**Hand-over: visit to a farm-supply dealer**

The dealer sells to rice, vine and terrace growers whose plots are too small or too wet for a tractor. He wants a battery-powered multirotor crop sprayer in his catalogue, and would take 150 a year.

**Work**
- Carries 10 litres (10 kg), and still takes 10 litres where the ground slopes 1 in 25.
- Empties the tank in 5 to 8 minutes, over a strip at least 4 m wide.
- Flies planned lines and holds its height over the crop.
- One pack covers one tank plus two minutes of transit.

**Given: the pack he already sells**
- 12 cells, 44.4 V, 16 Ah, 130 x 190 x 76 mm, 4 kg, fuse inside, QS8 plug.
- Changed in a minute without tools.

**Size and handling**
- Stands in a 2 m square with its rotors turning.
- Goes through a 1.2 m shed door and under an 800 mm trailer cover, made ready by hand without tools.
- At most 18 kg with pack and empty tank, for two people to lift.

**Field conditions**
- Air up to 40 °C, spray chemicals, a hose-down every evening.
- Apart from its landing gear, nothing lower than 50 mm, because of stubble.
- Survives a full-tank landing on one side at twice its weight.
- The pilot can tell nose from tail at a distance.
- Motors stop by radio, and the pack can be isolated by hand from outside.

**Money**
- Works cost near €4,000 without the pack. He won't pay for tooling that 150 a year can't carry.

**Who makes it**
A general light-engineering firm: machining, sheet metal, welding, printing and assembly in house. Suppliers cover castings, extrusions, plastic and rubber mouldings, composites, circuit boards, wiring, plating and paint.

# The design

## What 10 litres does to the weight

My mass budget is 14.5 kg with pack and empty tank, 24.5 kg full. Adding up the pieces gives an estimated 15.7 kg, so I size whatever lifts or lands for 25.7 kg.

- Hover: 25.7 × 9.81 / 4 = 63 N a rotor, if there are four.
- Full thrust: 113 N a rotor.
- Landing on one side at twice the weight: 504 N on two legs.

## Four rotors, a boom and a low tank

| Choice | Taken | Against | Why the other loses |
|---|---|---|---|
| Rotors | four, 762 mm | six | In a 2 m square, six in two rows with 214 mm between tips can only be 524 mm. Disc area falls from 1.82 to 1.29 m², and ideal hover power rises 19% |
| Arms | fixed | hinged | With blades fore and aft and the boom raised, the craft is about 1,065 mm wide. Four hinges would buy nothing |
| Nozzles | on a folding boom | under the motors | Outer tips would be 976 mm apart, not 1,436, with wet joints beside the motor leads |
| Filler | neck out to the left | cap on the tank's top | The chassis plate lies only 22 mm above the tank |
| Pack | slides out through the tail | under a lift-off canopy | The canopy is screwed on, so a change would need a tool |

Motors stand at ±488 mm both ways. That leaves 214 mm between blade tips and makes the craft 1,738 mm across.

## Keeping the arms off the hover frequency

A laden hover is 2,950 rpm, or 49 Hz. The longer rear arm reaches 523 mm from its collar and swings about 0.95 kg. As 46 x 42 mm carbon tube (110 GPa, I = 67,000 mm⁴) on a rigid root it rings at √(3EI/mL³)/2π = 64 Hz. The same tube in aluminium gives 51 Hz before its extra weight counts. The arms are therefore bought carbon. Legs, skids and boom don't need that stiffness, and the cost aim makes them thin aluminium tube.

Full thrust turns at 3,950 rpm, or 66 Hz, and does meet the rear arm's 64 Hz. The tethered run-up described at the end must therefore go that far.

Each arm plugs into a 58 mm slit clamp between two 1.5 mm plates. Full thrust at the rear gives 113 N × 552 mm = 62 N m at the clamp's middle. Over 63.5 mm between the plates' middles that is 980 N, or 245 N on each of four M4 screws. Folded channels at both sides and the tail carry shear and stop the top plate buckling.

## What each rotor needs and gets

| | Needs | Has |
|---|---|---|
| Motor, laden hover | 2.38 N m | 2.4 N m rated |
| Motor, full thrust | 4.2 N m | 4.2 N m peak |
| Reducer | none | direct drive |
| Bearings | 113 N thrust and 40 N preload | two 6901-2RS; about a tenth of one's static rating |
| Arm at its collar | 113 × 523 / 2,915 mm³ | 20 MPa, of the several hundred such carbon tube bears |

Full thrust is 452 N against 252 N of weight, a ratio of 1.79.

The speed controllers sit inside the arms, away from spray. Carbon spreads heat poorly, so each is screwed to an aluminium liner 180 mm long under the downwash. At an estimated 1.5 K/W and 18 W, the case runs 27 K above the air.

## Legs, skids and stubble

Rubber caps at the skids' ends touch the ground. The weight must lie near the rotors' middle, 103 mm behind the front legs and 57 mm ahead of the rear ones, so in a one-sided landing the rear leg takes 504 × 103 / 160 = 324 N. The rear cap takes 504 × 226 / 434 = 262 N, 151 mm behind its leg: 262 N × 151 mm / 166 mm³ = 238 MPa in the 16 x 1 mm skid. 6061 would have little left, so skids are 7075-T6. Legs are 25 x 1 mm 6061, plugged into sockets in two 20 mm box beams. Apart from this landing gear, the pump's head is lowest, at 62 mm.

## Liquid and the folding boom

Four 110 degree tips of 0.4 l/min at 3 bar give 1.6 l/min, which empties 10 litres in 6.3 minutes. The path is sump, stop cock, strainer, diaphragm pump, flow meter, then 6 mm hoses to tips with anti-drip valves. The tank holds an estimated 11.5 litres to the lip, which leaves room for a slope.

Each boom half turns up 90 degrees on a fork clamped to a rear leg. Its weight asks about 0.6 N m at the pivot. Spring-loaded nylon washers hold 1.5 N m while the hand is on the pin, and one ball lock pin locks both positions. Raised, the boom reaches 706 mm at its outer nozzle.

## How 150 a year gets made

| Pieces | Material | Process | What it asks of the shape |
|---|---|---|---|
| Lower, top and chassis plates | 7075-T6 | laser-cut | flat, with rounded windows |
| Webs, tray, brackets | 5052-H32 | laser-cut, bent | bend radius of one thickness |
| Arm clamps, heat spreaders | 6063-T6 | extruded, sawn, machined | one constant section |
| Mounts, sockets, forks, leg clamps | 6061-T6 | milled | cutter radii inside |
| Motor base and bell | 6061-T6 | turned, drilled | round steps |
| Legs, beams | 6061-T6 | sawn, drilled | plain stock |
| Skids, boom tubes, cross tube | 7075-T6 | sawn, drilled | plain stock |
| Skid tees, tray rails, board box | PA12 | powder printed | no tool |
| Tank | HDPE | rotomoulded | 3 mm wall, broad radii |
| Bosses, spout, ports | HDPE | turned, spin-welded | round flanges |
| Canopy | ASA, painted | vacuum-formed | 1.5 mm, must draw off its tool |
| Skid caps | EPDM | moulded | simple two-part mould |

A blow mould for the tank would cost more than this volume carries.

Bought: arm tubes, propellers, stators and magnet rings, bearings, speed controllers, fuses, pump, nozzles, flight controller, satellite receiver, height radar, radio and fittings.

## Leads and hoses

The pack's QS8 plug hangs in the open under the tail and is the isolator. An 8 AWG pair runs low through the frame, side by side, to a distribution board in a gasketed box, where each arm has its own fuse. Power and signal leads run inside the arms behind rubber bungs. The pump's leads and the flow meter's lead go down the right rear leg. The 10 mm suction hose, pulled off the strainer, drains the tank.

## Building it and opening it again

1. Beams and sockets go under the chassis plate; the populated lower plate goes on top, with its posts.
2. The tank is bolted up, then legs, forks, pump, skids and booms follow.
3. The top plate closes the frame, and the finished arms plug in.
4. Board box lid, canopy, propellers and pack come last.

For service the canopy comes off with two screws, two knobs and the satellite receiver's plug. The box lid then lifts out through the top plate's front window once the pack is out. An arm draws out after its plugs, lock screw and two pinch bolts are undone.

## Against the brief

| Target | Verdict |
|---|---|
| 10 litres at 1 in 25 | estimated to hold 10 litres at 3 degrees; to be tested with water |
| Empty in 5 to 8 min | 6.3 min with 3 bar at the tips; to be tested with the pump |
| 4 m strip | by the fans' angle, 4 m from 0.9 m over the crop in still air; to be tested under the rotors |
| Planned lines, height | satellite receiver and radar fitted; to be tested |
| One pack a tank plus 2 min | 75 A × 8.3 min = 10.4 of 16 Ah, estimated; to be tested |
| Given pack | met; its tray has 194 mm between stops, with foam |
| Change in a minute, no tools | no tool needed: thumb screw, plug and straps; time to be tested |
| 2 m square | met, 1,738 mm |
| 1.2 m door, 800 mm cover | met, about 1,065 and 706 mm |
| 18 kg | met, 14.5 kg budget, 15.7 kg estimated |
| One-sided landing | 238 MPa in the skid against about 500; to be drop-tested |
| 50 mm over stubble | met, 62 mm |
| 40 °C, chemicals, hose-down | to be tested |
| Nose from tail | red front caps, grey rear; distance to be tested |
| Radio stop, isolator | isolator met, by the pack's plug; radio stop to be tested |
| €4,000 | not shown: every piece must be priced before release; served by fixed arms, aluminium tube, flat sheet and low-cost tooling |

Trade-offs that stay open:

- A laden hover uses nearly all the rated torque, and reaches it at 25.7 × 2.4 / 2.38 = 25.9 kg, so the motors' heat must be tested with any stiffening aboard. The craft can't fly on three rotors. One lost rotor drops it, so the flight controller must be set to hold it inside a boundary clear of pilot and bystanders, which isn't done yet. How far clear is still to be worked out from height and speed.
- The pack's 150 A fuse would let a partial short burn an arm's thinner leads, so each arm has a 60 A fuse of its own on the distribution board. Full thrust draws 180 / 4 = 45 A through it. That it carries this in a hot box, and clears a short before the leads burn, is to be tested; if it blows the craft comes down, as it would with the pack's.
- On the real, flexible frame some modes are estimated to lie around the hover frequency, so balanced propellers are essential. A nicked blade could still shake an arm loose, so the craft must be run up on soft tethers, full and empty, with one blade weighted as if nicked, and its plates, clamps or arm tubes stiffened, at some weight, if a mode answers anywhere from hover to full thrust. The model that follows has no such stiffening. This run-up, the distance for a lost rotor and the fuses' test all hold up its release.
- The plates may see an estimated 130 MPa with one diagonal pair at full thrust; that needs a load test.
- At 25.7 kg full, it is over the 25 kg line that some authorities draw. Such buyers would have to fill 0.7 litres less, which misses the 10 litres. I must ask the dealer whether his growers fall under that line, and his answer isn't in yet; if they do, 0.7 kg has to come off the craft.

design.py (build123d, millimetres) builds the pieces and their assembly, and ends with product, the parts list, where each made piece names the folder of its shop programs. Its other words: bodies: what moves as one, the first standing still; joins: how the copies of a body hold; joints: a tree, each at 0 in the pose drawn; after: joints that move first; holds_by: the pair that keeps a setting, or hand, or load; stops: copies that meet at the end of a range; cables: drawn only; order: each copy with the way it comes from, and how far; show: about six seconds of the product at work; comes_out: pulls right out; yearly: how many are made in a year; spec: the ratings, loads, sizes and flows of such a product; drives: what moves each axis; tools: tool points with their payload; balances: it walks, flies, swims or balances. Part 1 of 4:

FILE: design.py
"""Four-rotor crop sprayer, 10 litres. The boom lies along x, the nose points to -y, and the craft's left is +x."""
import functools
import math

from build123d import *


CLEAR = {3: 3.4, 4: 4.5, 5: 5.5, 6: 6.6}  # clearance holes, ISO 273 medium
PITCH = {3: 0.5, 4: 0.7, 5: 0.8, 6: 1.0}
SLIT, LEAD_IN, BORE_LEAD_IN = 1.5, 0.4, 0.8

# Arms. Along an arm x runs outward from the motor's axis, and z from the tube's axis.
MOTOR_XY, ARM_Z, FRONT_SWEEP, REAR_SWEEP = 488, 416, 30, 45
ARM_D, ARM_WALL, ARM_END, ARM_BORE = 46, 2, -50, 46.15  # carbon: the arms ring at 60 to 70 Hz, over the 37 to 49 Hz of a hover
COLLAR_D, COLLAR_L, FRONT_COLLAR, REAR_COLLAR, ARM_DEPTH = 50, 12, -480, -523, 60  # an arm plugs into its clamp up to its collar
CLAMP_L, CLAMP_H, CLAMP_D, CLAMP_RIB, CLAMP_RIB_Y, CLAMP_SCREW_X, CLAMP_TAP = 58, 31, 51, 8, 15, 20, 8
CLAMP_REACH, CLAMP_EARS, PINCH_X, PINCH_Y = 33, 14, 17, 29
KEY_D, KEY_X, KEY_SLOT, LOCK_HOLE = 3, -24, 10, 4.3  # a pin in the arm's slot keeps the motor upright, and a screw keeps the arm in
BUNG_T, BUNG_DEPTH, SEAL_GRIP = 3, 12, 0.4
MOUNT_D, MOUNT_BACK, MOUNT_STEP, MOUNT_NOSE, MOUNT_SEAT, MOUNT_SCREW_SEAT = 50, -92, -44, 24, 11, 2
MOUNT_BELLY, MOUNT_EYE = ((-48, -25), (-36, -15), (MOUNT_NOSE, 3)), (-26, 3, 8)  # the eye: x, z, diameter
WAIST_X, WAIST_L, WAIST_DEPTH, WAIST_R, WAIST_END = -78, 12, 0.6, 10, -30  # between the mount's two clamping bands
LUG_X, LUG_L, LUG_W, LUG_Z, LUG_SCREW = (-84, -60), 12, 16, -35, -29.5
LEAD_WELL, LEAD_WELL_X, LEAD_FLOOR, LEAD_WINDOW, DRAIN_X, DRAIN_D = (22, 32), -31, -7, (28, 14), -37, 4
# The speed controller is screwed to the spine of a heat spreader, which lines the tube under the downwash, clear of the warm mount
SPREADER_X, SPREADER_L, SPREADER_WALL, SPREADER_PLAY, SPREADER_GAP, SPREADER_LEAD_IN = -105, 180, 1, 0.2, 20, 0.5
SPINE_W, SPINE_Z, SPINE_END, SPINE_ROOT = 10, 15.5, -55, 1.5  # the spine alone runs on under the mount
SPREADER_SCREWS, SPREADER_HOLE = (-60, -82), 3.2  # they hold the spine, and clock the mount
ESC_L, ESC_W, ESC_H, ESC_SHOULDER, ESC_PITCH, ESC_TAP = 80, 30, 16, 6, 64, 8  # it stands on the tube's axis
ESC_PLAY, ESC_COUNTERBORE, ESC_SCREW_SEAT = 0.4, 6.5, 19.1  # a milled recess in the spine locates it
ESC_X = SPREADER_X - (SPREADER_L - ESC_L) / 2
ESC_SCREWS = [ESC_X - (ESC_L + end * ESC_PITCH) / 2 for end in (-1, 1)]
POWER_LEAD, PACK_LEAD, THIN_LEAD, SUPPLY_LEAD = 4.2, 6.5, 2.2, 3  # 12 AWG, 8 AWG, signals and pump, 5 V
ROOT_LEADS, PHASE_LEADS = ((3.6, 4, POWER_LEAD), (-3.6, 4, POWER_LEAD), (0, -6, THIN_LEAD)), ((-6, -4, POWER_LEAD), (0, -4, POWER_LEAD), (6, -4, POWER_LEAD))  # y, z

# Motor, of the 8120 size. z runs up from its seat on the mount.
MOTOR_D, MOTOR_PCD, PILOT_D, PILOT_L = 86, 40, 28, 2
BASE_FOOT_D, BASE_RIM_D, BASE_T, BASE_PAD_D, BASE_VENT_R, BASE_VENT_D = 72, 82, 4, 48, 30, 10
STATOR_D, STATOR_BORE, STATOR_Z, STATOR_H, SLOTS, POLES, AIR_GAP = 76.5, 30, 10, 20, 36, 42, 0.5
BEARING_BORE, BEARING_D, BEARING_W, BEARING_RACE, BEARING_Z = 12, 24, 6, 15.8, (2, 25)  # 6901-2RS
SPACER_D, SPACER_BORE, SHAFT_TAP = 15, 12.2, 10
WAVE_D, WAVE_BORE, WAVE_T, WAVE_H = 23.8, 20.6, 0.4, 1  # the upper bearing floats on a wave washer, which preloads both
HUB_TOP = BEARING_Z[1] + BEARING_W
RING_Z, RING_TOP, RING_WALL, BELL_TOP, BELL_BOSS_D, BELL_VENT_R, BELL_VENT_D = 5, 35, 2, 39, 36, 28.5, 15
PROP_SEAT, PROP_T, PROP_HUB, PROP_PCD, PROP_PILOT, DISC_T, SHAFT_CAP_T = 45, 5.5, (68, 30), 26, 15, 2, 2
PROP_ANGLES = (-43, -36, 56, 22)
ROTOR_TURNS = (-1, 1, 1, -1)  # front left, front right, rear left, rear right; 1 is anticlockwise from above
# 30 x 10 inch blade: radius, chord, share of the chord ahead of the pitch axis, thickness, pitch angle, rise
BLADE = ((0, 27, 0.5, 4, 0, 0), (30, 27, 0.5, 4, 0, 0), (48, 30, 0.48, 4.3, 10, 0), (72, 46, 0.42, 4.4, 20, 0), (105, 66, 0.38, 4.4, 20, 0),
         (145, 69, 0.37, 4.3, 16, 0), (200, 60, 0.37, 4, 12, 0.5), (260, 49, 0.37, 3.5, 9.5, 1.5), (320, 37, 0.37, 3, 8, 3),
         (358, 27, 0.33, 2.4, 7, 4.5), (381, 13, 0.15, 1.8, 6, 6.5))
CAMBER, BLADE_EDGE = 0.035, 1.2

PLATE_T, EDGE_BREAK = 1.5, 0.3  # the plates' outlines, windows and lead holes are chamfered on both faces
LOWER_Z, TOP_Z, FRAME_TAIL = ARM_Z - CLAMP_H - PLATE_T, ARM_Z + CLAMP_H, 172
LOWER_EDGE = ((64, -342), (87, -296), (102, -200), (109, -110), (109, 28), (147, 94), (94, 147), (36, FRAME_TAIL))
TOP_EDGE = ((58, -286), (96, -224), (103, -150), (103, 15), (147, 94), (86, FRAME_TAIL))
LOWER_WINDOWS = ((0, -100, 82, 76), (0, 8, 116, 88), (0, 110, 76, 56))  # x, y, width, length
TOP_WINDOWS = ((0, -100, 140, 114), (0, 22, 108, 86), (0, 114, 76, 56))
LEAD_HOLE, SIGNAL_HOLE, LEAD_HOLE_D = (0, -260), (56, -178), 16
WEB_X, WEB_Y, WEB_L, WEB_T, WEB_FLANGE, WEB_SCREW, WEB_PITCH, WEB_WINDOW = 92, -86, 228, 1.5, 18, 11, 68, 38
TAIL_L, TAIL_SCREW_Y, INLET_AT, LATCH_AT, LATCH_HOLE = 60, 20, -8, 18, 6.4  # the tail web carries the pack's socket and the tray's nut
LATCH_WASHER_T = 0.5  # a DIN 137 spring washer, pressed flat, keeps the tray's thumb screw tight
BOARD_Y, BOARD_SIZE, BOARD_T, BOARD_SCREWS, BOARD_LIFT = -100, (108, 96), 2, (49, 43), 7
BOARD_Z = LOWER_Z + PLATE_T + BOARD_LIFT
# The board's closed box. Its leads leave through a rubber seal at each end, under the lid's gasket
BOX_INSIDE, BOX_H, BOX_WALL, BOX_RIM, BOX_LUGS, BOX_LID_T, FOAM_T, FOAM_SQUEEZE = (111, 99), 56, 1.5, 5, (64.5, 30), 1, 3, 1
SEAL_SIZE, SEAL_T, SEAL_LIP, SEAL_LEAD_DROP = (92, 14), 3, 2, 7
SEAL_LEAD_Z = LOWER_Z + PLATE_T + BOX_H - SEAL_LEAD_DROP
# Sockets: width, depth, height, pins, their pitch and their holes
XT60, XT30, XH, MR60, QS8 = (15.6, 8.2, 16, 2, 7.2, 4.5), (10.2, 5.2, 10, 2, 5, 2.7), (17.4, 5.8, 7, 6, 2.5, 1), (21, 8.4, 16, 0, 6, 0), (32, 16, 28, 2, 14, 5.2)
PACK_PADS, ARM_SOCKETS, PUMP_SOCKET, SIGNAL_SOCKET = (0, 20), ((36, -28), (-36, -28), (36, 28), (-36, 28)), (-18, 38), (0, -38)
FUSE_SIZE, FUSE_AT = (10, 12, 5), (36, 12)  # one beside each arm's socket, as the pack's fuse is too big for an arm's leads
INLET_FLANGE, INLET_SCREW, INLET_NOSE, PLUG_GRIP = (50, 16, 5), 21, 10, 26
# The pack is strapped between the ends of a tray, which slides out through the canopy's tail
PACK, PACK_Y, PAD_T, STRAP_Y, STRAP_W, STRAP_T = (130, 190, 76), 50, 2, (8, 82), 20, 1.2  # 12S 16 Ah
TRAY_W, TRAY_T, TRAY_LIFT, TRAY_PLAY, TRAY_END_H, TRAY_END_W, TAB_W, TAB_DROP = 148, 1.5, 6, 0.4, 18, 120, 56, 30
TRAY_WINDOWS, STRAP_SLOT, STOP_PAD = ((-10, 92, 42), (46, 92, 46), (106, 92, 50)), (3, 24), (26, 14)  # a window: y, width, length
RAIL_Y, RAIL_L, RAIL_X, RAIL_FOOT, RAIL_LIP, RAIL_BOLT_X, RAIL_PITCH = 65, 200, (58, 68.5, 77), 2.5, 2.2, 63, 85
RAIL_NOTCH = 9  # round the head of a clamp screw: square through the rail's upright, and round-ended in its foot
TRAY_Z = TOP_Z + PLATE_T + TRAY_LIFT
PACK_Z = TRAY_Z + TRAY_T + PAD_T
PILOT_BOX, PILOT_Y, RADIO_BOX, RADIO_Y = (48, 70, 17), -195, (44, 30, 13), -305
RADAR_BOX, RADAR_Y, RADAR_SCREWS = (72, 44, 22), -300, 30
ANTENNAS = (((-75, -296), 152, 35, -22), ((-58, -306), 112, 36, -36))  # place, length, slant, heading
ANTENNA_STEM, SMA_D = 32, 6.35  # SMA bulkhead, 1/4-36

# Canopy: side outline (y, z), flanks, cheeks (x, y), blisters and the scoop in the forehead
CANOPY_WALL, CANOPY_EDGE, CANOPY_DRAW, SKIRT_FOOT = 1.5, 12, 21, 150  # it leaves its tool, and the craft, leaning forward by CANOPY_DRAW
CHIN, NOSE, BROW, NAPE, TAIL = (-342, 357), (-381, 474), (-283, 546), (190, 603), (253, 468)
CROWN, CROWN_R = (140, 603), 1600
FLANK_HALF, FLANK_Y, FLANK_R, FLANK_LEAN = 120, 10, 2000, 4
CHEEK = ((54, -378), (90, -306))
RIM = ((-345, 357), (-58, 373), (62, 456), (270, 478))
ARM_SLOT, ARM_REST = 50, 0.3  # set down on the front arms, the canopy lies at its screws
PORT_W, PORT_TOP, PORT_R = 144, 548, 12  # the pack's way out of the tail
BLISTER_Y, BLISTER_Z, BLISTER_R, BLISTER_FLARE, BLISTER_EDGE = 64, 432, 132, 26, 22
BLISTER_ROOT, BLISTER_TAPER, BLISTER_FACE = 78, 32, ((152, 400), (128, 550))
SCOOP_TIP, SCOOP_END, SCOOP_SPREAD, SCOOP_EDGE = (-352, 493), (-258, 546), 25, 6
CHEEK_SCREW, CHEEK_SCREW_Z, CHEEK_WASHER_T = 51, 376, 1  # along the cheek from its front edge
BRACKET_T, BRACKET_W, BRACKET_FOOT, BRACKET_DROP, BRACKET_SCREWS, CLINCH_HOLE = 1.5, 14, 27, 16, (12, 21), 5.4
KNOB_X, KNOB_D, KNOB_H, KNOB_STUD, STAY_D = 82, 14, 15, 10, 8
DOME_Y, DOME_D, DOME_H = -170, 46, 7
DOME_PEG_Y, DOME_PEG_D = 15, 3  # gives the compass its heading

LEG_X, LEG_Y, LEG_D, LEG_WALL, LEG_FOOT, LEG_TOP = 181, (-103, 57), 25, 1, 24, 340
ROD_D, ROD_WALL = 16, 1
LEG_BORE, ROD_BORE, PRINT_PLAY = LEG_D + 0.25, ROD_D + 0.2, 0.2  # room for the tolerance of drawn tube
SKID_Z, SKID_ENDS, SKID_CAP_D, SKID_CAP_L, SKID_CAP_END, SKID_CAP_RIM = 13, (-238, 220), 26, 32, 6, 4
TEE_D, TEE_TOP, TEE_BOLT, SLEEVE_D, SLEEVE_L = 30, 56, 43, 21, 36
BEAM, BEAM_WALL, BEAM_Z, BEAM_END = 20, 1.5, 333, 162
SOCKET_D, SOCKET_Z, SOCKET_BOLT, TONGUE, TONGUE_END, SOCKET_SCREW = 32, 317, 328, 16.8, 122, 151
DECK_Z, DECK_T, DECK_HALF, DECK_ENDS = BEAM_Z + BEAM / 2, PLATE_T, 160, (-150, 70)
POST_X, POST_D = 100, 12

# Tank, about its own middle at TANK_Y. It holds 11.5 litres to the lip, so that 10 stay in on a slope of 3 degrees.
TANK_Y, TANK_HALF, TANK_DEPTH, TANK_TOP, TANK_KNEE, TANK_SUMP = -15, 164, 159, 321, 229, 156
TANK_WALL, TANK_EDGE, TANK_CORNER, SUMP = 3, 11, 30, (42, 34)
PANEL, PANEL_Z, PANEL_EDGE, NECK_BLEND, DENT_BLEND = (10, 84, 54), 271, 7, 1.5, 6  # how far it stands out, and its flat, long and high
DENT_ROOF, DENTS = 30, ((66, 10, 308), (18, 22, 300))  # half width, depth, top: they stiffen the wall and break the slosh
GROOVE_X, GROOVE_R, GROOVE_DEPTH = 96, 25, 3  # two grooves keep the top from warping
NECK_X, NECK_WIDE, NECK_EDGE, NECK_SIDE = 276, 62, 8, ((120, 249), (320, 284), (320, 302), (243, 302), (120, 276))
MOUTH_D, MOUTH_PITCH, MOUTH_SEAT, MOUTH_TOP, MOUTH_DOME = 54, 2, 304, 316, 311
MOUTH_BORE, SPOUT_BORE, SPOUT_SPIGOT, SPOUT_FLANGE, SPOUT_RELIEF = 49.5, 42, 5, 1.5, (51.4, 2)  # the cap stays clear of the weld
LID_D, LID_H, LID_TOP, LID_RELIEF, GASKET_T, GASKET_SQUEEZE, VENT_D = 66, 14, 3, 4.15, 2.5, 0.4, 6
BOSS_X, BOSS_D, BOSS_FLANGE, BOSS_L, WASHER_T = 133, 18, 30, 18, 1.6
INSERT_D, INSERT_L, INSERT_HEAD, INSERT_HOLE = 8, 12.7, (11, 1.3), 14.5  # the head takes the bolt's preload
OUTLET_D, OUTLET_FLANGE, OUTLET_DROP, G14, G14_PITCH = 20, 30, 13, 13.16, 1.337  # G1/4
BREATHER_AT = (-50, 100)  # lets out the air that stands over the neck while the tank is filled, down a hose behind it
ELBOW_DROP, COCK_X, COCK_D, ELBOW_L, STRAINER_L = 13, 16, 11, 40, 24

# Boom and pump
CROSS_Z, CROSS_END, CROSS_H, CROSS_NOSE, CROSS_SCREW = 135, 165, 25, 145, 154
EAR_W, EAR_REACH, EAR_SCREW = 14, 28, 21.5  # from the leg's axis
BOOM_Y, BOOM_Z, BOOM_END, PIVOT_X, NOZZLE_X = 88, 165, 728, 192, (285, 718)
ROOT_D, ROOT_FLATS, ROOT_NECK, ROOT_SEAT, ROOT_L, ROOT_BOLT = 20, 14, 29, 31, 56, 45  # from the pivot
ROOT_HEEL, PIVOT_HOLE, PIVOT_TAP = 6.5, 5.2, 9
FORK_FOOT, FORK_TOP, FORK_W, FORK_CHEEK, FORK_PLAY, FORK_REACH, FORK_BACK = -15, 20, 30, 4, 0.2, 20, 14
LOCK_PIN_D, LOCK_PIN_AT = 6, 13.1  # up and out from the pivot: the pin lies over the spread boom, and outside the raised one
PEG_PAD, PEG_HOLE = (10, 19.5), 4.2  # a screw in a hole of the leg sets each clamp's height and heading
# Disc springs press a keyed sleeve, through the fork's cheek, on the friction washers: 1000 N, which holds 1.5 N m
FRICTION_D, FRICTION_T, THRUST_L, THRUST_KEY, DISC_SPRING_H = 12, 1, 5, 15, 1.3
CLIP_D, CLIP_W, CLIP_TOP, CLIP_SCREW, CLIP_FOOT, CLIP_EAR, CLIP_BOSS = 25, 18, 20, 15.5, 17, 12, 14
BARREL_D, BARREL_L, TIP_KEY = 30, 24, (10, 7, 3)  # the nozzle's clamp, and the key that keeps the fan along the boom
NOZZLE_D, INLET_Z, INLET_L, VALVE_Z, VALVE_ANGLE, VALVE_L, NOZZLE_END = 16, -27, 37, -38, 38, 42, -86  # under the boom's axis
PUMP_Z, PUMP_D, PUMP_X, PUMP_PORT_X, PUMP_PORT_Y, PUMP_FOOT = 87, 46, (-52, 50, 94, 110), 72, 30, 29
PUMP_SCREWS, HANGER_X, PUMP_PLATE_T, PUMP_TAP = ((-22, 62), 22), (0, 40), 2, 10
PUMP_PLATE_Z = CROSS_Z - CLIP_FOOT - PUMP_PLATE_T
HOSE_TIE_X, LEAD_TIES = 480, (290, 215)
DRIVER_BOX, DRIVER_Y = (26, 20, 32), 88  # the pump's controller, by the right fork
METER_BOX, METER_AT, METER_SCREWS = (44, 22, 22), (20, 98), 15

BOTTOM, TOP = (Align.CENTER, Align.CENTER, Align.MIN), (Align.CENTER, Align.CENTER, Align.MAX)
UP, DOWN = Vector(0, 0, 1), Vector(0, 0, -1)


def polar(r, angle, at=(0, 0)):
    return at[0] + r * math.cos(math.radians(angle)), at[1] + r * math.sin(math.radians(angle))


def both_sides(points):
    return [(side * x, y) for x, y in points for side in (1, -1)]


def corners(x, y):
    return both_sides([(x, y), (x, -y)])


def facing(point, way):
    """The place of a part at point whose +z looks along way."""
    return Location(Plane(point, z_dir=way))


def xy(place):
    return place.position.X, place.position.Y


def drilled(point, way, d, depth):
    """A round hole from point along way."""
    return Solid.make_cylinder(d / 2, depth, Plane(point, z_dir=way))


def tapped(point, way, d, depth):
    """A blind thread, with the core hole three pitches deeper."""
    return drilled(point, way, d, depth) + drilled(point, way, d - PITCH[d], depth + 3 * PITCH[d])


def turned(profile):
    """A body of revolution about z, from its half section of (radius, z)."""
    with BuildPart(mode=Mode.PRIVATE) as body:
        with BuildSketch(Plane.XZ):
            Polygon(*profile, align=None)
        revolve(axis=Axis.Z)
    return body.part


def seat(point, way, d, depth):
    """A bore from point along way, with a lead-in."""
    r = d / 2
    return facing(point, way) * turned([(0, 0), (r + BORE_LEAD_IN, 0), (r, BORE_LEAD_IN), (r, depth), (0, depth)])


def tube(d, wall, length):
    with BuildPart(mode=Mode.PRIVATE) as body:
        with BuildSketch():
            Circle(d / 2)
            Circle(d / 2 - wall, mode=Mode.SUBTRACT)
        extrude(amount=length)
    return body.part


ARMS = [Pos(side * MOTOR_XY, end * MOTOR_XY, ARM_Z) * Rot(0, 0, 90 + side * (end * sweep - 90))
        for end, sweep in ((-1, FRONT_SWEEP), (1, REAR_SWEEP)) for side in (1, -1)]
MOTORS = [arm * Pos(0, 0, MOUNT_SEAT) for arm in ARMS]
ROTORS = [Pos(motor.position) * Rot(0, 0, angle) for motor, angle in zip(MOTORS, PROP_ANGLES)]
COLLARS = [arm * Pos(x, 0, 0) for arm, x in zip(ARMS, [FRONT_COLLAR] * 2 + [REAR_COLLAR] * 2)]
CLAMPS = [collar * Pos(-CLAMP_L / 2, 0, 0) for collar in COLLARS]
CLAMP_SCREWS = [xy(clamp * Pos(*at)) for clamp in CLAMPS for at in corners(CLAMP_SCREW_X, CLAMP_RIB_Y)]
CLAMP_BOLTS = [xy(clamp * Pos(*at)) for clamp in CLAMPS for at in both_sides([(PINCH_X, PINCH_Y)])]
MOTOR_SCREWS = [polar(MOTOR_PCD / 2, 45 + 90 * k) for k in range(4)]
PROP_SCREWS = [polar(PROP_PCD / 2, 45 + 90 * k) for k in range(4)]
POSTS = both_sides([(POST_X, y) for y in LEG_Y])
TANK_BOLTS = both_sides([(BOSS_X, y) for y in LEG_Y])
SOCKET_SCREWS = both_sides([(SOCKET_SCREW, y) for y in LEG_Y])
LEGS = [Pos(side * LEG_X, y, 0) * Rot(0, 0, 90 - 90 * side) for y in LEG_Y for side in (1, -1)]
BOARD_POSTS = [(x, BOARD_Y + y) for x, y in corners(*BOARD_SCREWS)]
WEBS = [Pos(side * WEB_X, WEB_Y, ARM_Z) * Rot(0, 0, 90 - 90 * side) for side in (1, -1)]
WEB_HOLES = [(k - 1.5) * WEB_PITCH for k in range(4)]
TAIL_WEB = Pos(0, FRAME_TAIL, ARM_Z) * Rot(0, 0, 90)
TAIL_HOLES = (-TAIL_SCREW_Y, TAIL_SCREW_Y)
WEB_BOLTS = [xy(web * Pos(-WEB_SCREW, y, 0)) for web, holes in zip([*WEBS, TAIL_WEB], (WEB_HOLES, WEB_HOLES, TAIL_HOLES)) for y in holes]
RAIL_BOLTS = both_sides([(RAIL_BOLT_X, RAIL_Y + k * RAIL_PITCH) for k in (-1, 0, 1)])
TOP_GROMMETS = [*both_sides([SIGNAL_HOLE]), LEAD_HOLE]
STAYS = both_sides([(KNOB_X, CROWN[0])])
BOOMS = [Pos(0, BOOM_Y, BOOM_Z) * Rot(0, 0, 90 - 90 * side) for side in (1, -1)]
NOZZLES = [boom * Pos(x, 0, 0) for x in NOZZLE_X for boom in BOOMS]
PUMP_BOLTS = [(x, LEG_Y[1] + side * PUMP_SCREWS[1]) for x in PUMP_SCREWS[0] for side in (1, -1)]
METER_BOLTS = [(METER_AT[0] + side * METER_SCREWS, METER_AT[1]) for side in (1, -1)]
CHEEK_ANGLE = math.degrees(math.atan2(CHEEK[1][1] - CHEEK[0][1], CHEEK[1][0] - CHEEK[0][0]))
# On the cheeks' outside, at the canopy screws, with +x outward
CHEEKS = [Pos(x, y, CHEEK_SCREW_Z) * Rot(0, 0, 90 + math.copysign(1, x) * (CHEEK_ANGLE - 180)) for x, y in both_sides([polar(CHEEK_SCREW, CHEEK_ANGLE, CHEEK[0])])]
BRACKETS = [cheek * Pos(-CANOPY_WALL, 0, LOWER_Z + PLATE_T - CHEEK_SCREW_Z) for cheek in CHEEKS]
BRACKET_BOLTS = [xy(bracket * Pos(-x, 0, 0)) for bracket in BRACKETS for x in BRACKET_SCREWS]
DOME_LEAN = math.degrees(math.asin((CROWN[0] - DOME_Y) / CROWN_R))
DOME = Pos(0, *polar(CROWN_R, 90 + DOME_LEAN, (CROWN[0], CROWN[1] - CROWN_R))) * Rot(DOME_LEAN, 0, 0)
DRAW = Vector(0, *polar(1, 90 + CANOPY_DRAW))


# ---- Canopy

def slope(a, b):
    """The plane across the craft through two points of the side outline, looking outward."""
    return Plane((0, *a), x_dir=(1, 0, 0), z_dir=(0, a[1] - b[1], b[0] - a[0]))


def grown(core, by):
    """The core with a skin all round, which rounds its edges to that radius."""
    return offset(core, by, kind=Kind.ARC, mode=Mode.PRIVATE).solid()


@functools.cache
def canopy_core():
    lean = math.tan(math.radians(FLANK_LEAN))
    foot = FLANK_R + (CHIN[1] - SKIRT_FOOT) * lean
    with BuildPart(mode=Mode.PRIVATE) as core:
        with BuildSketch(Plane.YZ):
            with Locations((CROWN[0], CROWN[1] - CROWN_R)):
                Circle(CROWN_R - CANOPY_EDGE)
        extrude(amount=200, both=True)
        for side in (1, -1):
            with Locations((side * (FLANK_HALF - CANOPY_EDGE - FLANK_R), FLANK_Y, SKIRT_FOOT)):
                Cone(foot, foot - 500 * lean, 500, rotation=(0, 0, 90), align=BOTTOM, mode=Mode.INTERSECT)
        for facet in (slope(CHIN, NOSE), slope(NOSE, BROW), slope(NAPE, TAIL), *(Plane(cheek * Rot(0, 90, 0)) for cheek in CHEEKS)):
            split(bisect_by=facet.offset(-CANOPY_EDGE), keep=Keep.BOTTOM)
    return core.part.solid()


@functools.cache
def blister_core():
    middle = (BLISTER_Y, BLISTER_Z)
    y, z = polar(BLISTER_R, BLISTER_FLARE, middle)
    (x0, z0), (x1, z1) = BLISTER_FACE
    with BuildPart(mode=Mode.PRIVATE) as core:
        with BuildSketch(Plane.YZ.offset(BLISTER_ROOT)):
            with BuildLine():
                CenterArc(middle, BLISTER_R, BLISTER_FLARE, 180 - BLISTER_FLARE)
                Polyline((BLISTER_Y - BLISTER_R, BLISTER_Z), (BLISTER_Y - BLISTER_R, SKIRT_FOOT),
                         (y + (z - SKIRT_FOOT) * math.tan(math.radians(BLISTER_FLARE)), SKIRT_FOOT), (y, z))
            make_face()
        extrude(amount=100, taper=BLISTER_TAPER)
        split(bisect_by=Plane((x0, 0, z0), z_dir=(z1 - z0, 0, x0 - x1)).offset(-BLISTER_EDGE), keep=Keep.BOTTOM)
    return core.part.solid()


@functools.cache
def scoop_core():
    spread = 4 + 200 * math.tan(math.radians(SCOOP_SPREAD))
    with BuildPart(mode=Mode.PRIVATE) as core:
        with BuildSketch(slope(SCOOP_TIP, SCOOP_END).offset(SCOOP_EDGE)):
            Polygon((-4, 0), (4, 0), (spread, 200), (-spread, 200), align=None)
        extrude(amount=40, taper=-40)
    return core.part.solid()


@functools.cache
def canopy_body(wall):
    """The canopy's outside, or with wall its inside, running on down past the rim."""
    with BuildPart(mode=Mode.PRIVATE) as body:
        add(grown(canopy_core(), CANOPY_EDGE - wall))
        blister = grown(blister_core(), BLISTER_EDGE - wall)
        add([blister, blister.mirror(Plane.YZ)])
        add(grown(scoop_core(), SCOOP_EDGE + wall), mode=Mode.SUBTRACT)
    return body.part.solid()


def arm_slot(arm):
    """Across a front arm at the canopy's wall, with x the way in which the arm leaves its slot."""
    way = Plane(arm).x_dir
    return Plane((arm * Pos(FRONT_COLLAR - 20, 0, 0)).position, x_dir=way * DRAW.dot(way) - DRAW, z_dir=way)


def canopy_trim():
    """What is trimmed away: all under the rim, the slots for the front arms, and the pack's port."""
    with BuildPart(mode=Mode.PRIVATE) as trim:
        with BuildSketch(Plane.YZ):
            Polygon((-400, RIM[0][1]), *RIM, (500, RIM[-1][1]), (500, 0), (-400, 0), align=None)
        extrude(amount=250, both=True)
        for arm in ARMS[:2]:
            with BuildSketch(arm_slot(arm)):
                with Locations((50 + (ARM_SLOT - ARM_D) / 2 - ARM_REST, 0)):
                    SlotCenterToCenter(100, ARM_SLOT)
            extrude(amount=120)
        tail = slope(NAPE, TAIL)
        with BuildSketch(tail):
            with Locations((0, (PORT_TOP - NAPE[1]) / tail.y_dir.Z)):
                RectangleRounded(PORT_W, 200, PORT_R, align=(Align.CENTER, Align.MIN))
        extrude(amount=10, both=True)
    return trim.part


def make_canopy():
    with BuildPart() as canopy:
        add(canopy_body(0))
        add([canopy_body(CANOPY_WALL), canopy_trim()], mode=Mode.SUBTRACT)
        add([drilled(*hole, 8) for hole in canopy_holes()], mode=Mode.SUBTRACT)
    return canopy.part


def canopy_holes():
    """Point, way and diameter, each from 2 outside the skin."""
    return [*(((cheek * Pos(2, 0, 0)).position, -Plane(cheek).x_dir, CLEAR[5]) for cheek in CHEEKS),
            *((Vector(x, y, CROWN[1] + 2), DOWN, CLEAR[5]) for x, y in STAYS),
            *(((DOME * Pos(0, y, 2)).position, -Plane(DOME).z_dir, d) for y, d in ((0, 10.5), (DOME_PEG_Y, DOME_PEG_D + 0.1)))]


def make_canopy_bracket():
    with BuildPart() as bracket:
        with BuildSketch(Plane.XZ):
            Polygon((0, -BRACKET_DROP), (0, BRACKET_T), (-BRACKET_FOOT, BRACKET_T), (-BRACKET_FOOT, 0), (-BRACKET_T, 0), (-BRACKET_T, -BRACKET_DROP), align=None)
        extrude(amount=BRACKET_W / 2, both=True)
        for corner, radius in (((0, 0, BRACKET_T), 2 * BRACKET_T), ((-BRACKET_T, 0, 0), BRACKET_T)):
            fillet(bracket.edges().filter_by(Axis.Y).sort_by_distance(corner)[0], radius)
        with Locations(*[(-x, 0, BRACKET_T) for x in BRACKET_SCREWS]):
            Hole(CLEAR[3] / 2)
        add(drilled((0, 0, CHEEK_SCREW_Z - LOWER_Z - PLATE_T), (-1, 0, 0), CLINCH_HOLE, BRACKET_T), mode=Mode.SUBTRACT)
    return bracket.part


def make_canopy_knob():
    with BuildPart() as knob:
        add(turned([(0, -KNOB_STUD), (1.5, -KNOB_STUD), (2, 0.5 - KNOB_STUD), (2, -1.5), (1.5, -1.5), (1.5, 0), (4, 0), (4, KNOB_H - 10),
                    (KNOB_D / 2, KNOB_H - 4), (KNOB_D / 2, KNOB_H - LEAD_IN), (KNOB_D / 2 - LEAD_IN, KNOB_H), (0, KNOB_H)]))
    return knob.part


# ---- Centre frame

def standoff(d, length, thread, depth):
    """A round pillar, tapped from both ends."""
    with BuildPart() as pillar:
        Cylinder(d / 2, length, align=BOTTOM)
        chamfer(pillar.edges().filter_by(GeomType.CIRCLE), LEAD_IN)
        add([tapped((0, 0, 0), UP, thread, depth), tapped((0, 0, length), DOWN, thread, depth)], mode=Mode.SUBTRACT)
    return pillar.part


POST = (POST_D, LOWER_Z - DECK_Z - DECK_T, 5, 12)
STAY = (STAY_D, CROWN[1] - CANOPY_WALL - TOP_Z - PLATE_T, 4, 11)


def make_post():
    return standoff(*POST)


def channel(length, nuts, holes):
    """A web between the plates. nuts: along its flanges; holes: (y, z, diameter) in its back."""
    with BuildPart() as web:
        with BuildSketch(Plane.XZ):
            for inset, mode in ((0, Mode.ADD), (WEB_T, Mode.SUBTRACT)):
                with Locations((-inset, 0)):
                    RectangleRounded(2 * WEB_FLANGE, 2 * (CLAMP_H - inset), 2 * WEB_T - inset, align=(Align.MAX, Align.CENTER), mode=mode)
        extrude(amount=length / 2, both=True)
        split(bisect_by=Plane.YZ.offset(-WEB_FLANGE))
        add([drilled((-WEB_SCREW, y, -CLAMP_H), UP, CLINCH_HOLE, 2 * CLAMP_H) for y in nuts], mode=Mode.SUBTRACT)
        add([drilled((0, y, z), (-1, 0, 0), d, WEB_T) for y, z, d in holes], mode=Mode.SUBTRACT)
    return web.part


SIDE_CHANNEL = (WEB_L, WEB_HOLES, [(k * WEB_PITCH, 0, WEB_WINDOW) for k in (-1, 0, 1)])
TAIL_CHANNEL = (TAIL_L, TAIL_HOLES, [(0, LATCH_AT, LATCH_HOLE), *((side * INLET_SCREW, INLET_AT, CLEAR[3]) for side in (1, -1))])
INLET_WINDOW = (QS8[0] + 0.6, QS8[1] + 0.6)


def make_frame_web():  # takes the shear between the plates, and keeps the top plate from buckling
    return channel(*SIDE_CHANNEL)


def make_tail_web():
    with BuildPart() as web:
        add(channel(*TAIL_CHANNEL))
        with BuildSketch(Plane.YZ):
            with Locations((0, INLET_AT)):
                RectangleRounded(*INLET_WINDOW, 1)
        extrude(amount=-WEB_T, mode=Mode.SUBTRACT)
    return web.part


def make_canopy_stay():
    return standoff(*STAY)


def plate(edge, thickness, windows, holes, corner=6):
    """A flat plate whose outline is the same left and right. holes: {diameter: places}"""
    with BuildPart() as part:
        with BuildSketch() as outline:
            Polygon(*edge, *[(-x, y) for x, y in reversed(edge)], align=None)
            fillet(outline.vertices(), corner)
            for x, y, width, length in windows:
                with Locations((x, y)):
                    RectangleRounded(width, length, 7, mode=Mode.SUBTRACT)
            for d, places in holes.items():
                with Locations(*places):
                    Circle(d / 2, mode=Mode.SUBTRACT)
        extrude(amount=thickness)
    return part.part


def make_lower_plate():
    return plate(LOWER_EDGE, PLATE_T, LOWER_WINDOWS, {
        CLEAR[3]: BOARD_POSTS + BRACKET_BOLTS + both_sides([(RADAR_SCREWS, RADAR_Y)]), CLEAR[4]: CLAMP_SCREWS + WEB_BOLTS,
        CLEAR[5]: POSTS, CLEAR[6]: [antenna[0] for antenna in ANTENNAS], LEAD_HOLE_D: [LEAD_HOLE]})


def make_top_plate():  # a key reaches the arms' clamp bolts through it
    return plate(TOP_EDGE, PLATE_T, TOP_WINDOWS, {
        CLEAR[3]: RAIL_BOLTS, CLEAR[4]: CLAMP_SCREWS + [xy(clamp) for clamp in CLAMPS] + WEB_BOLTS + STAYS, CLEAR[6]: CLAMP_BOLTS, LEAD_HOLE_D: TOP_GROMMETS})


TRAY_ENDS = tuple(PACK_Y + end * (PACK[1] / 2 + FOAM_T - FOAM_SQUEEZE) for end in (-1, 1))  # inside the stops
STOP_SPAN = (TAB_W / 2 + 2 * TRAY_T, TRAY_END_W / 2)
STRAP_SLOTS = both_sides([((PACK[0] + STRAP_SLOT[0]) / 2, y) for y in STRAP_Y])


def tray_flange(y, out, top, span):
    """A flange of the tray with its bend. Its inside is at y, and it runs to the height top; out: the way along y that it faces."""
    low, high, up = *span, math.copysign(1, top)
    bend = (y - out * TRAY_T, TRAY_T / 2 + up * 1.5 * TRAY_T)
    with BuildPart(mode=Mode.PRIVATE) as flange:
        with BuildSketch(Plane.YZ.offset(low)):
            with Locations(bend):
                Circle(2 * TRAY_T)
                Circle(TRAY_T, mode=Mode.SUBTRACT)
            with Locations((bend[0] + out * TRAY_T, bend[1] - up * TRAY_T)):
                Rectangle(2 * TRAY_T, 2 * TRAY_T, mode=Mode.INTERSECT)
            with Locations((y + out * TRAY_T / 2, (bend[1] + top) / 2)):
                Rectangle(TRAY_T, abs(top - bend[1]))
        extrude(amount=high - low)
    return flange.part


def tray_floor():
    """The flat between the bends. Its corners are cut back, to lead into the rails."""
    front, back, half = TRAY_ENDS[0] + TRAY_T, TRAY_ENDS[1] - TRAY_T, TRAY_W / 2
    edge = ((STOP_SPAN[1], front), (half - 4, front + 6), (half, front + 18), (half, back - 6), (STOP_SPAN[1], back), (TAB_W / 2, back), (TAB_W / 2, FRAME_TAIL - TRAY_T))
    with BuildSketch(mode=Mode.PRIVATE) as floor:
        Polygon(*edge, *[(-x, y) for x, y in reversed(edge)], align=None)
        for y, width, length in TRAY_WINDOWS:
            with Locations((0, y)):
                RectangleRounded(width, length, 7, mode=Mode.SUBTRACT)
        with Locations(*STRAP_SLOTS):
            RectangleRounded(*STRAP_SLOT, 1, mode=Mode.SUBTRACT)
    return floor.sketch


def make_battery_tray():
    inner, outer = STOP_SPAN
    with BuildPart() as tray:
        extrude(tray_floor(), amount=TRAY_T)
        add([tray_flange(TRAY_ENDS[0], -1, TRAY_END_H, (-outer, outer)), tray_flange(FRAME_TAIL, 1, -TAB_DROP, (-TAB_W / 2, TAB_W / 2)),
             *(tray_flange(TRAY_ENDS[1], 1, TRAY_END_H, span) for span in ((inner, outer), (-outer, -inner)))])
        add(drilled((0, FRAME_TAIL, ARM_Z + LATCH_AT - TRAY_Z), (0, 1, 0), CLEAR[5], TRAY_T), mode=Mode.SUBTRACT)
    return tray.part


def make_tray_rail():  # the same on both sides, with room for the screws of the rear clamps
    foot, ledge, back = RAIL_X
    wall, roof = TRAY_W / 2 + TRAY_PLAY, TRAY_LIFT + TRAY_T + TRAY_PLAY
    heads, bolts = ([(x, end * (y - RAIL_Y)) for x, y in places if foot < x < back and y > 0 for end in (1, -1)] for places in (CLAMP_SCREWS, CLAMP_BOLTS))
    with BuildPart() as rail:
        with BuildSketch(Plane.XZ):
            Polygon((foot, 0), (back, 0), (back, roof + RAIL_LIP), (ledge, roof + RAIL_LIP), (ledge, roof), (wall, roof), (wall, TRAY_LIFT), (ledge, TRAY_LIFT),
                    (ledge, RAIL_FOOT), (foot, RAIL_FOOT), align=None)
        extrude(amount=RAIL_L / 2, both=True)
        with BuildSketch(Plane.YZ.offset(wall)):
            for end in (1, -1):
                Polygon((end * RAIL_L / 2, TRAY_LIFT - 2), (end * RAIL_L / 2, roof + 1), (end * (RAIL_L / 2 - 8), roof), (end * (RAIL_L / 2 - 8), TRAY_LIFT), align=None)
        extrude(amount=wall - ledge, dir=(-1, 0, 0), mode=Mode.SUBTRACT)
        with Locations(*[(RAIL_BOLT_X, k * RAIL_PITCH) for k in (-1, 0, 1)]):
            Hole(CLEAR[3] / 2)
        with Locations(*bolts):
            Hole(CLEAR[6] / 2)
        with BuildSketch():
            with Locations(*[(x + RAIL_NOTCH / 2, y) for x, y in heads]):
                SlotCenterToCenter(RAIL_NOTCH, RAIL_NOTCH)
        extrude(amount=RAIL_FOOT, mode=Mode.SUBTRACT)
        with Locations(*[(x, y, RAIL_FOOT) for x, y in heads]):
            Box(back - foot, RAIL_NOTCH, roof + RAIL_LIP, align=BOTTOM, mode=Mode.SUBTRACT)
    return rail.part


def make_battery_pad():
    with BuildPart() as pad:
        with BuildSketch():
            RectangleRounded(PACK[0] - 4, PACK[1] - 6, 8)
            RectangleRounded(PACK[0] - 30, PACK[1] - 32, 8, mode=Mode.SUBTRACT)
        extrude(amount=PAD_T)
    return pad.part


def make_stop_pad():  # keeps the pack's pouch off the tray's stops
    with BuildPart() as pad:
        with BuildSketch():
            RectangleRounded(*STOP_PAD, 2)
        extrude(amount=FOAM_T)
    return pad.part


def make_chassis_plate():
    front, back = DECK_ENDS
    edge = ((DECK_HALF - 40, front), (DECK_HALF, LEG_Y[0] - 13), (DECK_HALF, LEG_Y[0] + 13), (DECK_HALF - 30, LEG_Y[0] + 40),
            (DECK_HALF - 30, LEG_Y[1] - 40), (DECK_HALF, LEG_Y[1] - 13), (DECK_HALF, back))
    windows = [(x, sum(LEG_Y) / 2, 96, 126) for x in (-56, 56)] + [(x, front + 21, 84, 20) for x in (-50, 50)]
    return plate(edge, DECK_T, windows, {CLEAR[5]: POSTS + SOCKET_SCREWS, CLEAR[6]: TANK_BOLTS})


def clamp_section():
    """The extrusion: a ring with ribs up to both plates, and a pair of ears."""
    with BuildSketch(mode=Mode.PRIVATE) as section:
        Circle(CLAMP_D / 2)
        with Locations((-CLAMP_RIB_Y, 0), (0, 0), (CLAMP_RIB_Y, 0)):
            RectangleRounded(CLAMP_RIB, 2 * CLAMP_H, 0.5)
        RectangleRounded(CLAMP_REACH, CLAMP_EARS, 0.5, align=(Align.MIN, Align.CENTER))
        fillet(inside_corners(section.sketch_local), 0.8)
    return section.sketch


def clamp_holes():
    """Point, way and tapped depth of the M4 threads for the plates' screws."""
    return [((x, y, end * CLAMP_H), (0, 0, -end), CLAMP_TAP) for end in (1, -1) for x, y in corners(CLAMP_SCREW_X, CLAMP_RIB_Y)]


def make_arm_clamp():  # carries the arm's moment into both plates
    with BuildPart() as clamp:
        with BuildSketch(Plane.YZ):
            add(clamp_section())
        extrude(amount=CLAMP_L / 2, both=True)
        add(seat((CLAMP_L / 2, 0, 0), (-1, 0, 0), ARM_BORE, CLAMP_L), mode=Mode.SUBTRACT)
        Box(CLAMP_L, CLAMP_REACH, SLIT, align=(Align.CENTER, Align.MIN, Align.CENTER), mode=Mode.SUBTRACT)
        add([tapped(at, way, 4, depth) for at, way, depth in clamp_holes()], mode=Mode.SUBTRACT)
        add([drilled((0, 0, 0), UP, 4, CLAMP_H), drilled((KEY_X, 0, 0), DOWN, KEY_D - 0.02, CLAMP_H)], mode=Mode.SUBTRACT)
        for x in (PINCH_X, -PINCH_X):
            add([drilled((x, PINCH_Y, 0), UP, CLEAR[4], CLAMP_EARS / 2), drilled((x, PINCH_Y, 0), DOWN, 4, CLAMP_EARS / 2)], mode=Mode.SUBTRACT)
    return clamp.part


def socket_pins(kind, at=(0, 0)):
    count, pitch = kind[3:5]
    return [(at[0] + (k - (count - 1) / 2) * pitch, at[1]) for k in range(count)]


SOCKETS = [*((XT60, at) for at in ARM_SOCKETS), (XT30, PUMP_SOCKET), (XH, SIGNAL_SOCKET)]


def make_power_board():
    with BuildPart() as board:
        with BuildSketch():
            RectangleRounded(*BOARD_SIZE, 5)
            with Locations(*corners(*BOARD_SCREWS)):
                Circle(1.6, mode=Mode.SUBTRACT)
            for kind, at in [(QS8, PACK_PADS), *SOCKETS]:
                with Locations(*socket_pins(kind, at)):
                    Circle(kind[5] / 2, mode=Mode.SUBTRACT)
        extrude(amount=BOARD_T)
    return board.part


BOX_OUTSIDE, BOX_TOP, SEAL_Y = tuple(size + 2 * BOX_RIM for size in BOX_INSIDE), BOX_H + FOAM_T - FOAM_SQUEEZE, (BOX_INSIDE[1] + BOX_RIM) / 2
ARM_LEADS = [(x, POWER_LEAD) for at in ARM_SOCKETS[:2] for x, _ in socket_pins(XT60, at)]
FRONT_LEADS = [*ARM_LEADS, (SIGNAL_SOCKET[0], SUPPLY_LEAD)]
REAR_LEADS = [*ARM_LEADS, *((x, PACK_LEAD) for x, _ in socket_pins(QS8, PACK_PADS)), *((x, THIN_LEAD) for x, _ in socket_pins(XT30, PUMP_SOCKET))]


def seal_outline(lip=0):
    """A lead seal, down from the box's rim, or the notch between the lips that hold it."""
    with BuildSketch(mode=Mode.PRIVATE) as outline:
        Rectangle(SEAL_SIZE[0] - 2 * lip, SEAL_SIZE[1] - lip, align=(Align.CENTER, Align.MAX))
        fillet(outline.vertices().group_by(Axis.Y)[0], 4 - lip)
    return outline.sketch


def make_board_box():  # its lugs stop the lid on the gasket
    with BuildPart() as box:
        with BuildSketch():
            RectangleRounded(*(size + 2 * BOX_WALL for size in BOX_INSIDE), 4 + BOX_WALL)
        extrude(amount=BOX_H)
        with BuildSketch(Plane.XY.offset(BOX_H)):
            RectangleRounded(*BOX_OUTSIDE, 4 + BOX_RIM)
        extrude(amount=-3)
        with Locations((0, 0, BOX_H)):
            Box(SEAL_SIZE[0] + 6, BOX_OUTSIDE[1], SEAL_SIZE[1] + 3, align=TOP)
        with BuildSketch(Plane.XY.offset(BOX_H)):
            with Locations((0, BOX_LUGS[1]), (0, -BOX_LUGS[1])):
                SlotCenterToCenter(2 * BOX_LUGS[0], 8)
        extrude(amount=-7)
        add([drilled((*at, BOX_H), UP, 7.6, BOX_TOP - BOX_H) for at in corners(*BOX_LUGS)])
        with BuildSketch(Plane.XY.offset(BOX_WALL)):
            RectangleRounded(*BOX_INSIDE, 4)
        extrude(amount=BOX_H, mode=Mode.SUBTRACT)
        for lip, width in ((0, SEAL_T), (SEAL_LIP, 2 * BOX_RIM)):
            with BuildSketch(Plane.XZ.offset(SEAL_Y), Plane.XZ.offset(-SEAL_Y)):
                with Locations((0, BOX_H)):
                    add(seal_outline(lip))
            extrude(amount=width / 2, both=True, mode=Mode.SUBTRACT)
        add([drilled((*at, 0), UP, 8, BOARD_LIFT) for at in corners(*BOARD_SCREWS)])
        add([drilled((*at, 0), UP, CLEAR[3], BOARD_LIFT) for at in corners(*BOARD_SCREWS)], mode=Mode.SUBTRACT)
        add([drilled((*at, BOX_TOP), DOWN, 4, 7) for at in corners(*BOX_LUGS)], mode=Mode.SUBTRACT)
    return box.part


def make_box_lid():
    with BuildPart() as lid:
        with BuildSketch():
            RectangleRounded(*BOX_OUTSIDE, 4 + BOX_RIM)
            with Locations((0, BOX_LUGS[1]), (0, -BOX_LUGS[1])):
                SlotCenterToCenter(2 * BOX_LUGS[0], 8)
            with Locations(*corners(*BOX_LUGS)):
                Circle(CLEAR[3] / 2, mode=Mode.SUBTRACT)
        extrude(amount=BOX_LID_T)
    return lid.part

def make_lid_gasket():
    with BuildPart() as gasket:
        with BuildSketch():
            RectangleRounded(*BOX_OUTSIDE, 4 + BOX_RIM)
            RectangleRounded(*BOX_INSIDE, 4, mode=Mode.SUBTRACT)
        extrude(amount=-FOAM_T)
    return gasket.part


def lead_seal(leads):
    """Knife cuts from the top edge let the leads in with their plugs on. They close again, and aren't drawn"""
    with BuildPart() as seal:
        with BuildSketch():
            add(seal_outline())
            for x, d in leads:
                with Locations((x, -SEAL_LEAD_DROP)):
                    Circle(d / 2, mode=Mode.SUBTRACT)
        extrude(amount=SEAL_T / 2, both=True)
    return seal.part


def make_front_lead_seal():
    return lead_seal(FRONT_LEADS)


def make_rear_lead_seal():
    return lead_seal(REAR_LEADS)


# ---- Arms and rotors

def arm_tube(collar):
    root = collar - ARM_DEPTH
    with BuildPart() as arm:
        with Locations(facing((root, 0, 0), (1, 0, 0))):
            add(tube(ARM_D, ARM_WALL, ARM_END - root))
        add([*(drilled((x, 0, 0), UP, SPREADER_HOLE, ARM_D) for x in SPREADER_SCREWS), drilled((collar - CLAMP_L / 2, 0, 0), UP, LOCK_HOLE, ARM_D)], mode=Mode.SUBTRACT)
        with BuildSketch():
            with Locations((root, 0)):
                SlotOverall(2 * KEY_SLOT, KEY_D + 0.1)
                Rectangle(KEY_D + 1, KEY_D + 1, rotation=45)
        extrude(amount=-ARM_D, mode=Mode.SUBTRACT)
    return arm.part


def make_front_arm():
    return arm_tube(FRONT_COLLAR)


def make_rear_arm():
    return arm_tube(REAR_COLLAR)


def make_arm_collar():
    with BuildPart() as collar:
        add(tube(COLLAR_D, (COLLAR_D - ARM_D - 0.2) / 2, COLLAR_L))
        chamfer(collar.edges().filter_by(GeomType.CIRCLE), LEAD_IN)
    return collar.part


def bung(leads):
    """Shuts an arm's bore round its leads."""
    with BuildPart() as disc:
        with BuildSketch():
            Circle((ARM_D + SEAL_GRIP) / 2 - ARM_WALL)
            for y, z, d in leads:
                with Locations((y, z)):
                    Circle(d / 2, mode=Mode.SUBTRACT)
        extrude(amount=BUNG_T)
    return disc.part


def make_arm_grommet():
    return bung(ROOT_LEADS)


def make_phase_seal():
    return bung(PHASE_LEADS)


SPREADER_R, SPREADER_AXIS = (ARM_D - SPREADER_PLAY) / 2 - ARM_WALL, SPREADER_PLAY / 2  # its screws draw its crown up against the arm's bore


def spreader_section():
    """The extrusion: an open ring with a spine under its crown."""
    with BuildSketch(mode=Mode.PRIVATE) as section:
        with Locations((0, SPREADER_AXIS)):
            Circle(SPREADER_R)
            Circle(SPREADER_R - SPREADER_WALL, mode=Mode.SUBTRACT)
        with Locations((0, SPINE_Z)):
            Rectangle(SPINE_W, SPREADER_R - SPREADER_WALL - SPINE_Z + SPREADER_AXIS, align=(Align.CENTER, Align.MIN))
        Rectangle(SPREADER_GAP, ARM_D, align=(Align.CENTER, Align.MAX), mode=Mode.SUBTRACT)
        fillet(inside_corners(section.sketch_local), SPINE_ROOT)
        fillet(section.vertices().filter_by(lambda v: abs(v.Y - SPINE_Z) < 0.01 or abs(abs(v.X) - SPREADER_GAP / 2) < 0.01), 0.4)
    return section.sketch


def make_heat_spreader():  # non-setting heat-sink paste lies on the controller's seat and fills the play in the arm
    tail, r = SPREADER_X - SPREADER_L, SPREADER_R
    with BuildPart() as spreader:
        with BuildSketch(Plane.YZ.offset(tail)):
            add(spreader_section())
        extrude(amount=SPINE_END - tail)
        with BuildSketch(Plane.YZ.offset(SPREADER_X)):
            Rectangle(ARM_D, ARM_D)
            Rectangle(SPINE_W, ARM_D, align=(Align.CENTER, Align.MIN), mode=Mode.SUBTRACT)
        extrude(amount=SPINE_END - SPREADER_X, mode=Mode.SUBTRACT)
        with Locations(facing((tail, 0, SPREADER_AXIS), (1, 0, 0))):
            add(turned([(r - SPREADER_LEAD_IN, 0), (r + 1, 0), (r + 1, SPREADER_LEAD_IN + 1)]), mode=Mode.SUBTRACT)
        with Locations((ESC_X - ESC_L / 2, 0, 0)):
            Box(ESC_L + ESC_PLAY, SPINE_W + 2, ESC_H, align=BOTTOM, mode=Mode.SUBTRACT)
        add([drilled((x, 0, 0), UP, 3, ARM_D) for x in SPREADER_SCREWS], mode=Mode.SUBTRACT)
        for x in ESC_SCREWS:
            add([drilled((x, 0, 0), UP, CLEAR[3], ARM_D), drilled((x, 0, ESC_SCREW_SEAT), UP, ESC_COUNTERBORE, r)], mode=Mode.SUBTRACT)
    return spreader.part


def make_motor_mount():
    r = MOUNT_D / 2
    with BuildPart() as mount:
        with BuildSketch(Plane.YZ.offset(MOUNT_BACK)) as section:
            with Locations(Rot(0, 0, -90)):
                Circle(r)
            with Locations((0, LUG_Z / 2)):
                RectangleRounded(LUG_W, -LUG_Z, 2)
            fillet(section.vertices().filter_by(lambda v: -r < v.Y < -r / 2), 5.5)
        extrude(amount=MOUNT_NOSE - MOUNT_BACK)
        with BuildSketch(Plane.XZ) as side:
            first, last = LUG_X[0] + LUG_L / 2, LUG_X[1] + LUG_L / 2
            Polygon((MOUNT_BACK, LUG_Z), (first, LUG_Z), (first, -r - 1), (last - LUG_L, -r - 1), (last - LUG_L, LUG_Z), (last, LUG_Z), (last, -r - 1), *MOUNT_BELLY,
                    (MOUNT_NOSE, MOUNT_SEAT), (MOUNT_STEP, MOUNT_SEAT), (MOUNT_STEP - 3.5, r + 1), (MOUNT_BACK, r + 1), align=None)
            fillet(side.vertices().filter_by(lambda v: abs(v.Y + r + 1) < 0.1), 4.5)
            for corner in (MOUNT_BELLY[1], (MOUNT_STEP, MOUNT_SEAT)):
                fillet(side.vertices().sort_by_distance(corner)[0], 6.5)
        extrude(amount=r + 1, both=True, mode=Mode.INTERSECT)
        with BuildSketch(Plane.XY.offset(LUG_Z)):
            with Locations((MOUNT_NOSE - 100, 0)):
                SlotOverall(200, MOUNT_D + 2)
        extrude(amount=2 * MOUNT_D, mode=Mode.INTERSECT)
        with BuildSketch(Plane.YZ.offset(WAIST_X)):
            SlotArc(Edge.make_circle(r - WAIST_DEPTH + WAIST_R, start_angle=WAIST_END, end_angle=180 - WAIST_END), 2 * WAIST_R)
        extrude(amount=WAIST_L, mode=Mode.SUBTRACT)
        add(seat((MOUNT_BACK, 0, 0), (1, 0, 0), ARM_BORE, ARM_END - MOUNT_BACK), mode=Mode.SUBTRACT)
        with BuildSketch(Plane.YZ.offset(ARM_END)):
            SlotOverall(*LEAD_WINDOW)
        extrude(amount=LEAD_WELL_X - ARM_END - 6, mode=Mode.SUBTRACT)
        with BuildSketch(Plane.XY.offset(LEAD_FLOOR)):
            with Locations((LEAD_WELL_X, 0)):
                RectangleRounded(*LEAD_WELL, 4.5)
        extrude(amount=MOUNT_D, mode=Mode.SUBTRACT)
        add([seat((0, 0, MOUNT_SEAT), DOWN, PILOT_D + 0.1, MOUNT_D), drilled((DRAIN_X, 0, 0), DOWN, DRAIN_D, r),
             drilled((MOUNT_EYE[0], -r, MOUNT_EYE[1]), (0, 1, 0), MOUNT_EYE[2], MOUNT_D)], mode=Mode.SUBTRACT)
        for x, y in MOTOR_SCREWS:
            add([drilled((x, y, MOUNT_SCREW_SEAT), DOWN, 8, r), drilled((x, y, MOUNT_SCREW_SEAT), UP, CLEAR[4], r)], mode=Mode.SUBTRACT)
        add([drilled((x, 0, 0), UP, SPREADER_HOLE, r + 1) for x in SPREADER_SCREWS], mode=Mode.SUBTRACT)
        with Locations((MOUNT_BACK, 0, 2 - ARM_D / 2)):
            Box(MOUNT_D + 10, SLIT, r, align=(Align.MIN, Align.CENTER, Align.MAX), mode=Mode.SUBTRACT)
        for x in LUG_X:
            add(pinch_holes((x, 0, LUG_SCREW), LUG_W, 4), mode=Mode.SUBTRACT)
    return mount.part


def pinch_holes(middle, width, d):
    """Across a slit: the screw comes from -y, bears in a spot face, and its thread holds in the far ear."""
    face = Vector(middle) - Vector(0, width / 2, 0)
    return [drilled(middle, (0, 1, 0), d, width), drilled(middle, (0, -1, 0), CLEAR[d], width), drilled(face, (0, -1, 0), 2 * d, 8)]


def make_motor_base():
    bore, hub, pilot = BEARING_D / 2 + 0.015, STATOR_BORE / 2 - 0.02, PILOT_D / 2
    lower, upper = BEARING_Z[0] + BEARING_W, BEARING_Z[1] - WAVE_H  # the shoulders
    with BuildPart() as base:
        add(turned([(bore + LEAD_IN, -PILOT_L), (pilot - LEAD_IN, -PILOT_L), (pilot, LEAD_IN - PILOT_L), (pilot, 0), (BASE_FOOT_D / 2, 0), (BASE_RIM_D / 2, BASE_T - 1),
                    (BASE_RIM_D / 2, BASE_T), (BASE_PAD_D / 2, BASE_T), (BASE_PAD_D / 2, STATOR_Z), (hub, STATOR_Z), (hub, HUB_TOP - LEAD_IN), (hub - LEAD_IN, HUB_TOP),
                    (bore + LEAD_IN, HUB_TOP), (bore, HUB_TOP - LEAD_IN), (bore, upper), (WAVE_BORE / 2, upper), (WAVE_BORE / 2, lower), (bore, lower),
                    (bore, LEAD_IN - PILOT_L)]))
        with Locations(*MOTOR_SCREWS):
            Hole(2)
        with PolarLocations(BASE_VENT_R, 12):
            Hole(BASE_VENT_D / 2)
    return base.part


def make_motor_bell():
    r, bore, boss, race = MOTOR_D / 2, BEARING_BORE / 2 + 0.005, BELL_BOSS_D / 2, BEARING_RACE / 2 - 0.3
    spigot = r - RING_WALL - 0.02
    with BuildPart() as bell:
        add(turned([(bore, HUB_TOP), (race, HUB_TOP), (race, HUB_TOP + 1), (boss - 1, HUB_TOP + 1), (boss - 1, RING_TOP + 1), (spigot - 2, RING_TOP + 1), (spigot - 2, RING_TOP - 3),
                    (spigot - LEAD_IN, RING_TOP - 3), (spigot, RING_TOP - 3 + LEAD_IN), (spigot, RING_TOP), (r, RING_TOP), (r, RING_TOP + 1), (r - 3, BELL_TOP), (boss, BELL_TOP),
                    (boss, PROP_SEAT - LEAD_IN), (boss - LEAD_IN, PROP_SEAT), (bore, PROP_SEAT)]))
        with Locations(*PROP_SCREWS):
            Hole(2)
        with PolarLocations(BELL_VENT_R, 8):
            Hole(BELL_VENT_D / 2)
    return bell.part


def make_motor_shaft():  # its screw clamps bell, inner rings and spacer against its head
    r, head, foot, top = BEARING_BORE / 2 - 0.01, PROP_PILOT / 2 - 0.05, BEARING_Z[0] + 0.3, PROP_SEAT + PROP_T / 2
    with BuildPart() as shaft:
        add(turned([(0, foot), (r - LEAD_IN, foot), (r, foot + LEAD_IN), (r, PROP_SEAT), (head, PROP_SEAT), (head, top - LEAD_IN), (head - LEAD_IN, top), (0, top)]))
        add(tapped((0, 0, foot), UP, 5, SHAFT_TAP), mode=Mode.SUBTRACT)
    return shaft.part


def make_bearing_spacer():
    with BuildPart() as spacer:
        add(tube(SPACER_D, (SPACER_D - SPACER_BORE) / 2, BEARING_Z[1] - BEARING_Z[0] - BEARING_W))
    return spacer.part


def make_shaft_cap():
    with BuildPart() as cap:
        Cylinder(SPACER_D / 2, SHAFT_CAP_T, align=TOP)
        Hole(CLEAR[5] / 2)
    return cap.part


def blade_line(row, u):
    """Across and height of a blade's mean line, at the share u of its chord."""
    _, chord, lead, _, angle, rise = row
    y, foil = chord * (lead - u), min(angle / 6, 1)
    return y, PROP_T / 2 + rise + y * math.tan(math.radians(angle)) - foil * CAMBER * chord * (2 * u - 1) ** 2


def blade_section(row, end, turn):
    points, foil = [], min(row[4] / 6, 1)
    for k in range(20):
        t = math.pi / 2 + end * turn * k * math.pi / 10
        y, z = blade_line(row, (1 - math.cos(t)) / 2)
        edge = math.copysign(abs(round(math.sin(t), 9)) ** 0.3, math.sin(t)) * BLADE_EDGE
        belly = (row[3] - BLADE_EDGE) * math.sin(t) * (1 + 0.5 * foil * math.cos(t)) / (1 + 0.1 * foil)
        points.append(Vector(end * row[0], end * turn * y, z + (edge + belly) / 2))
    return Wire([Edge.make_spline(points, periodic=True, parameters=list(range(21)))])
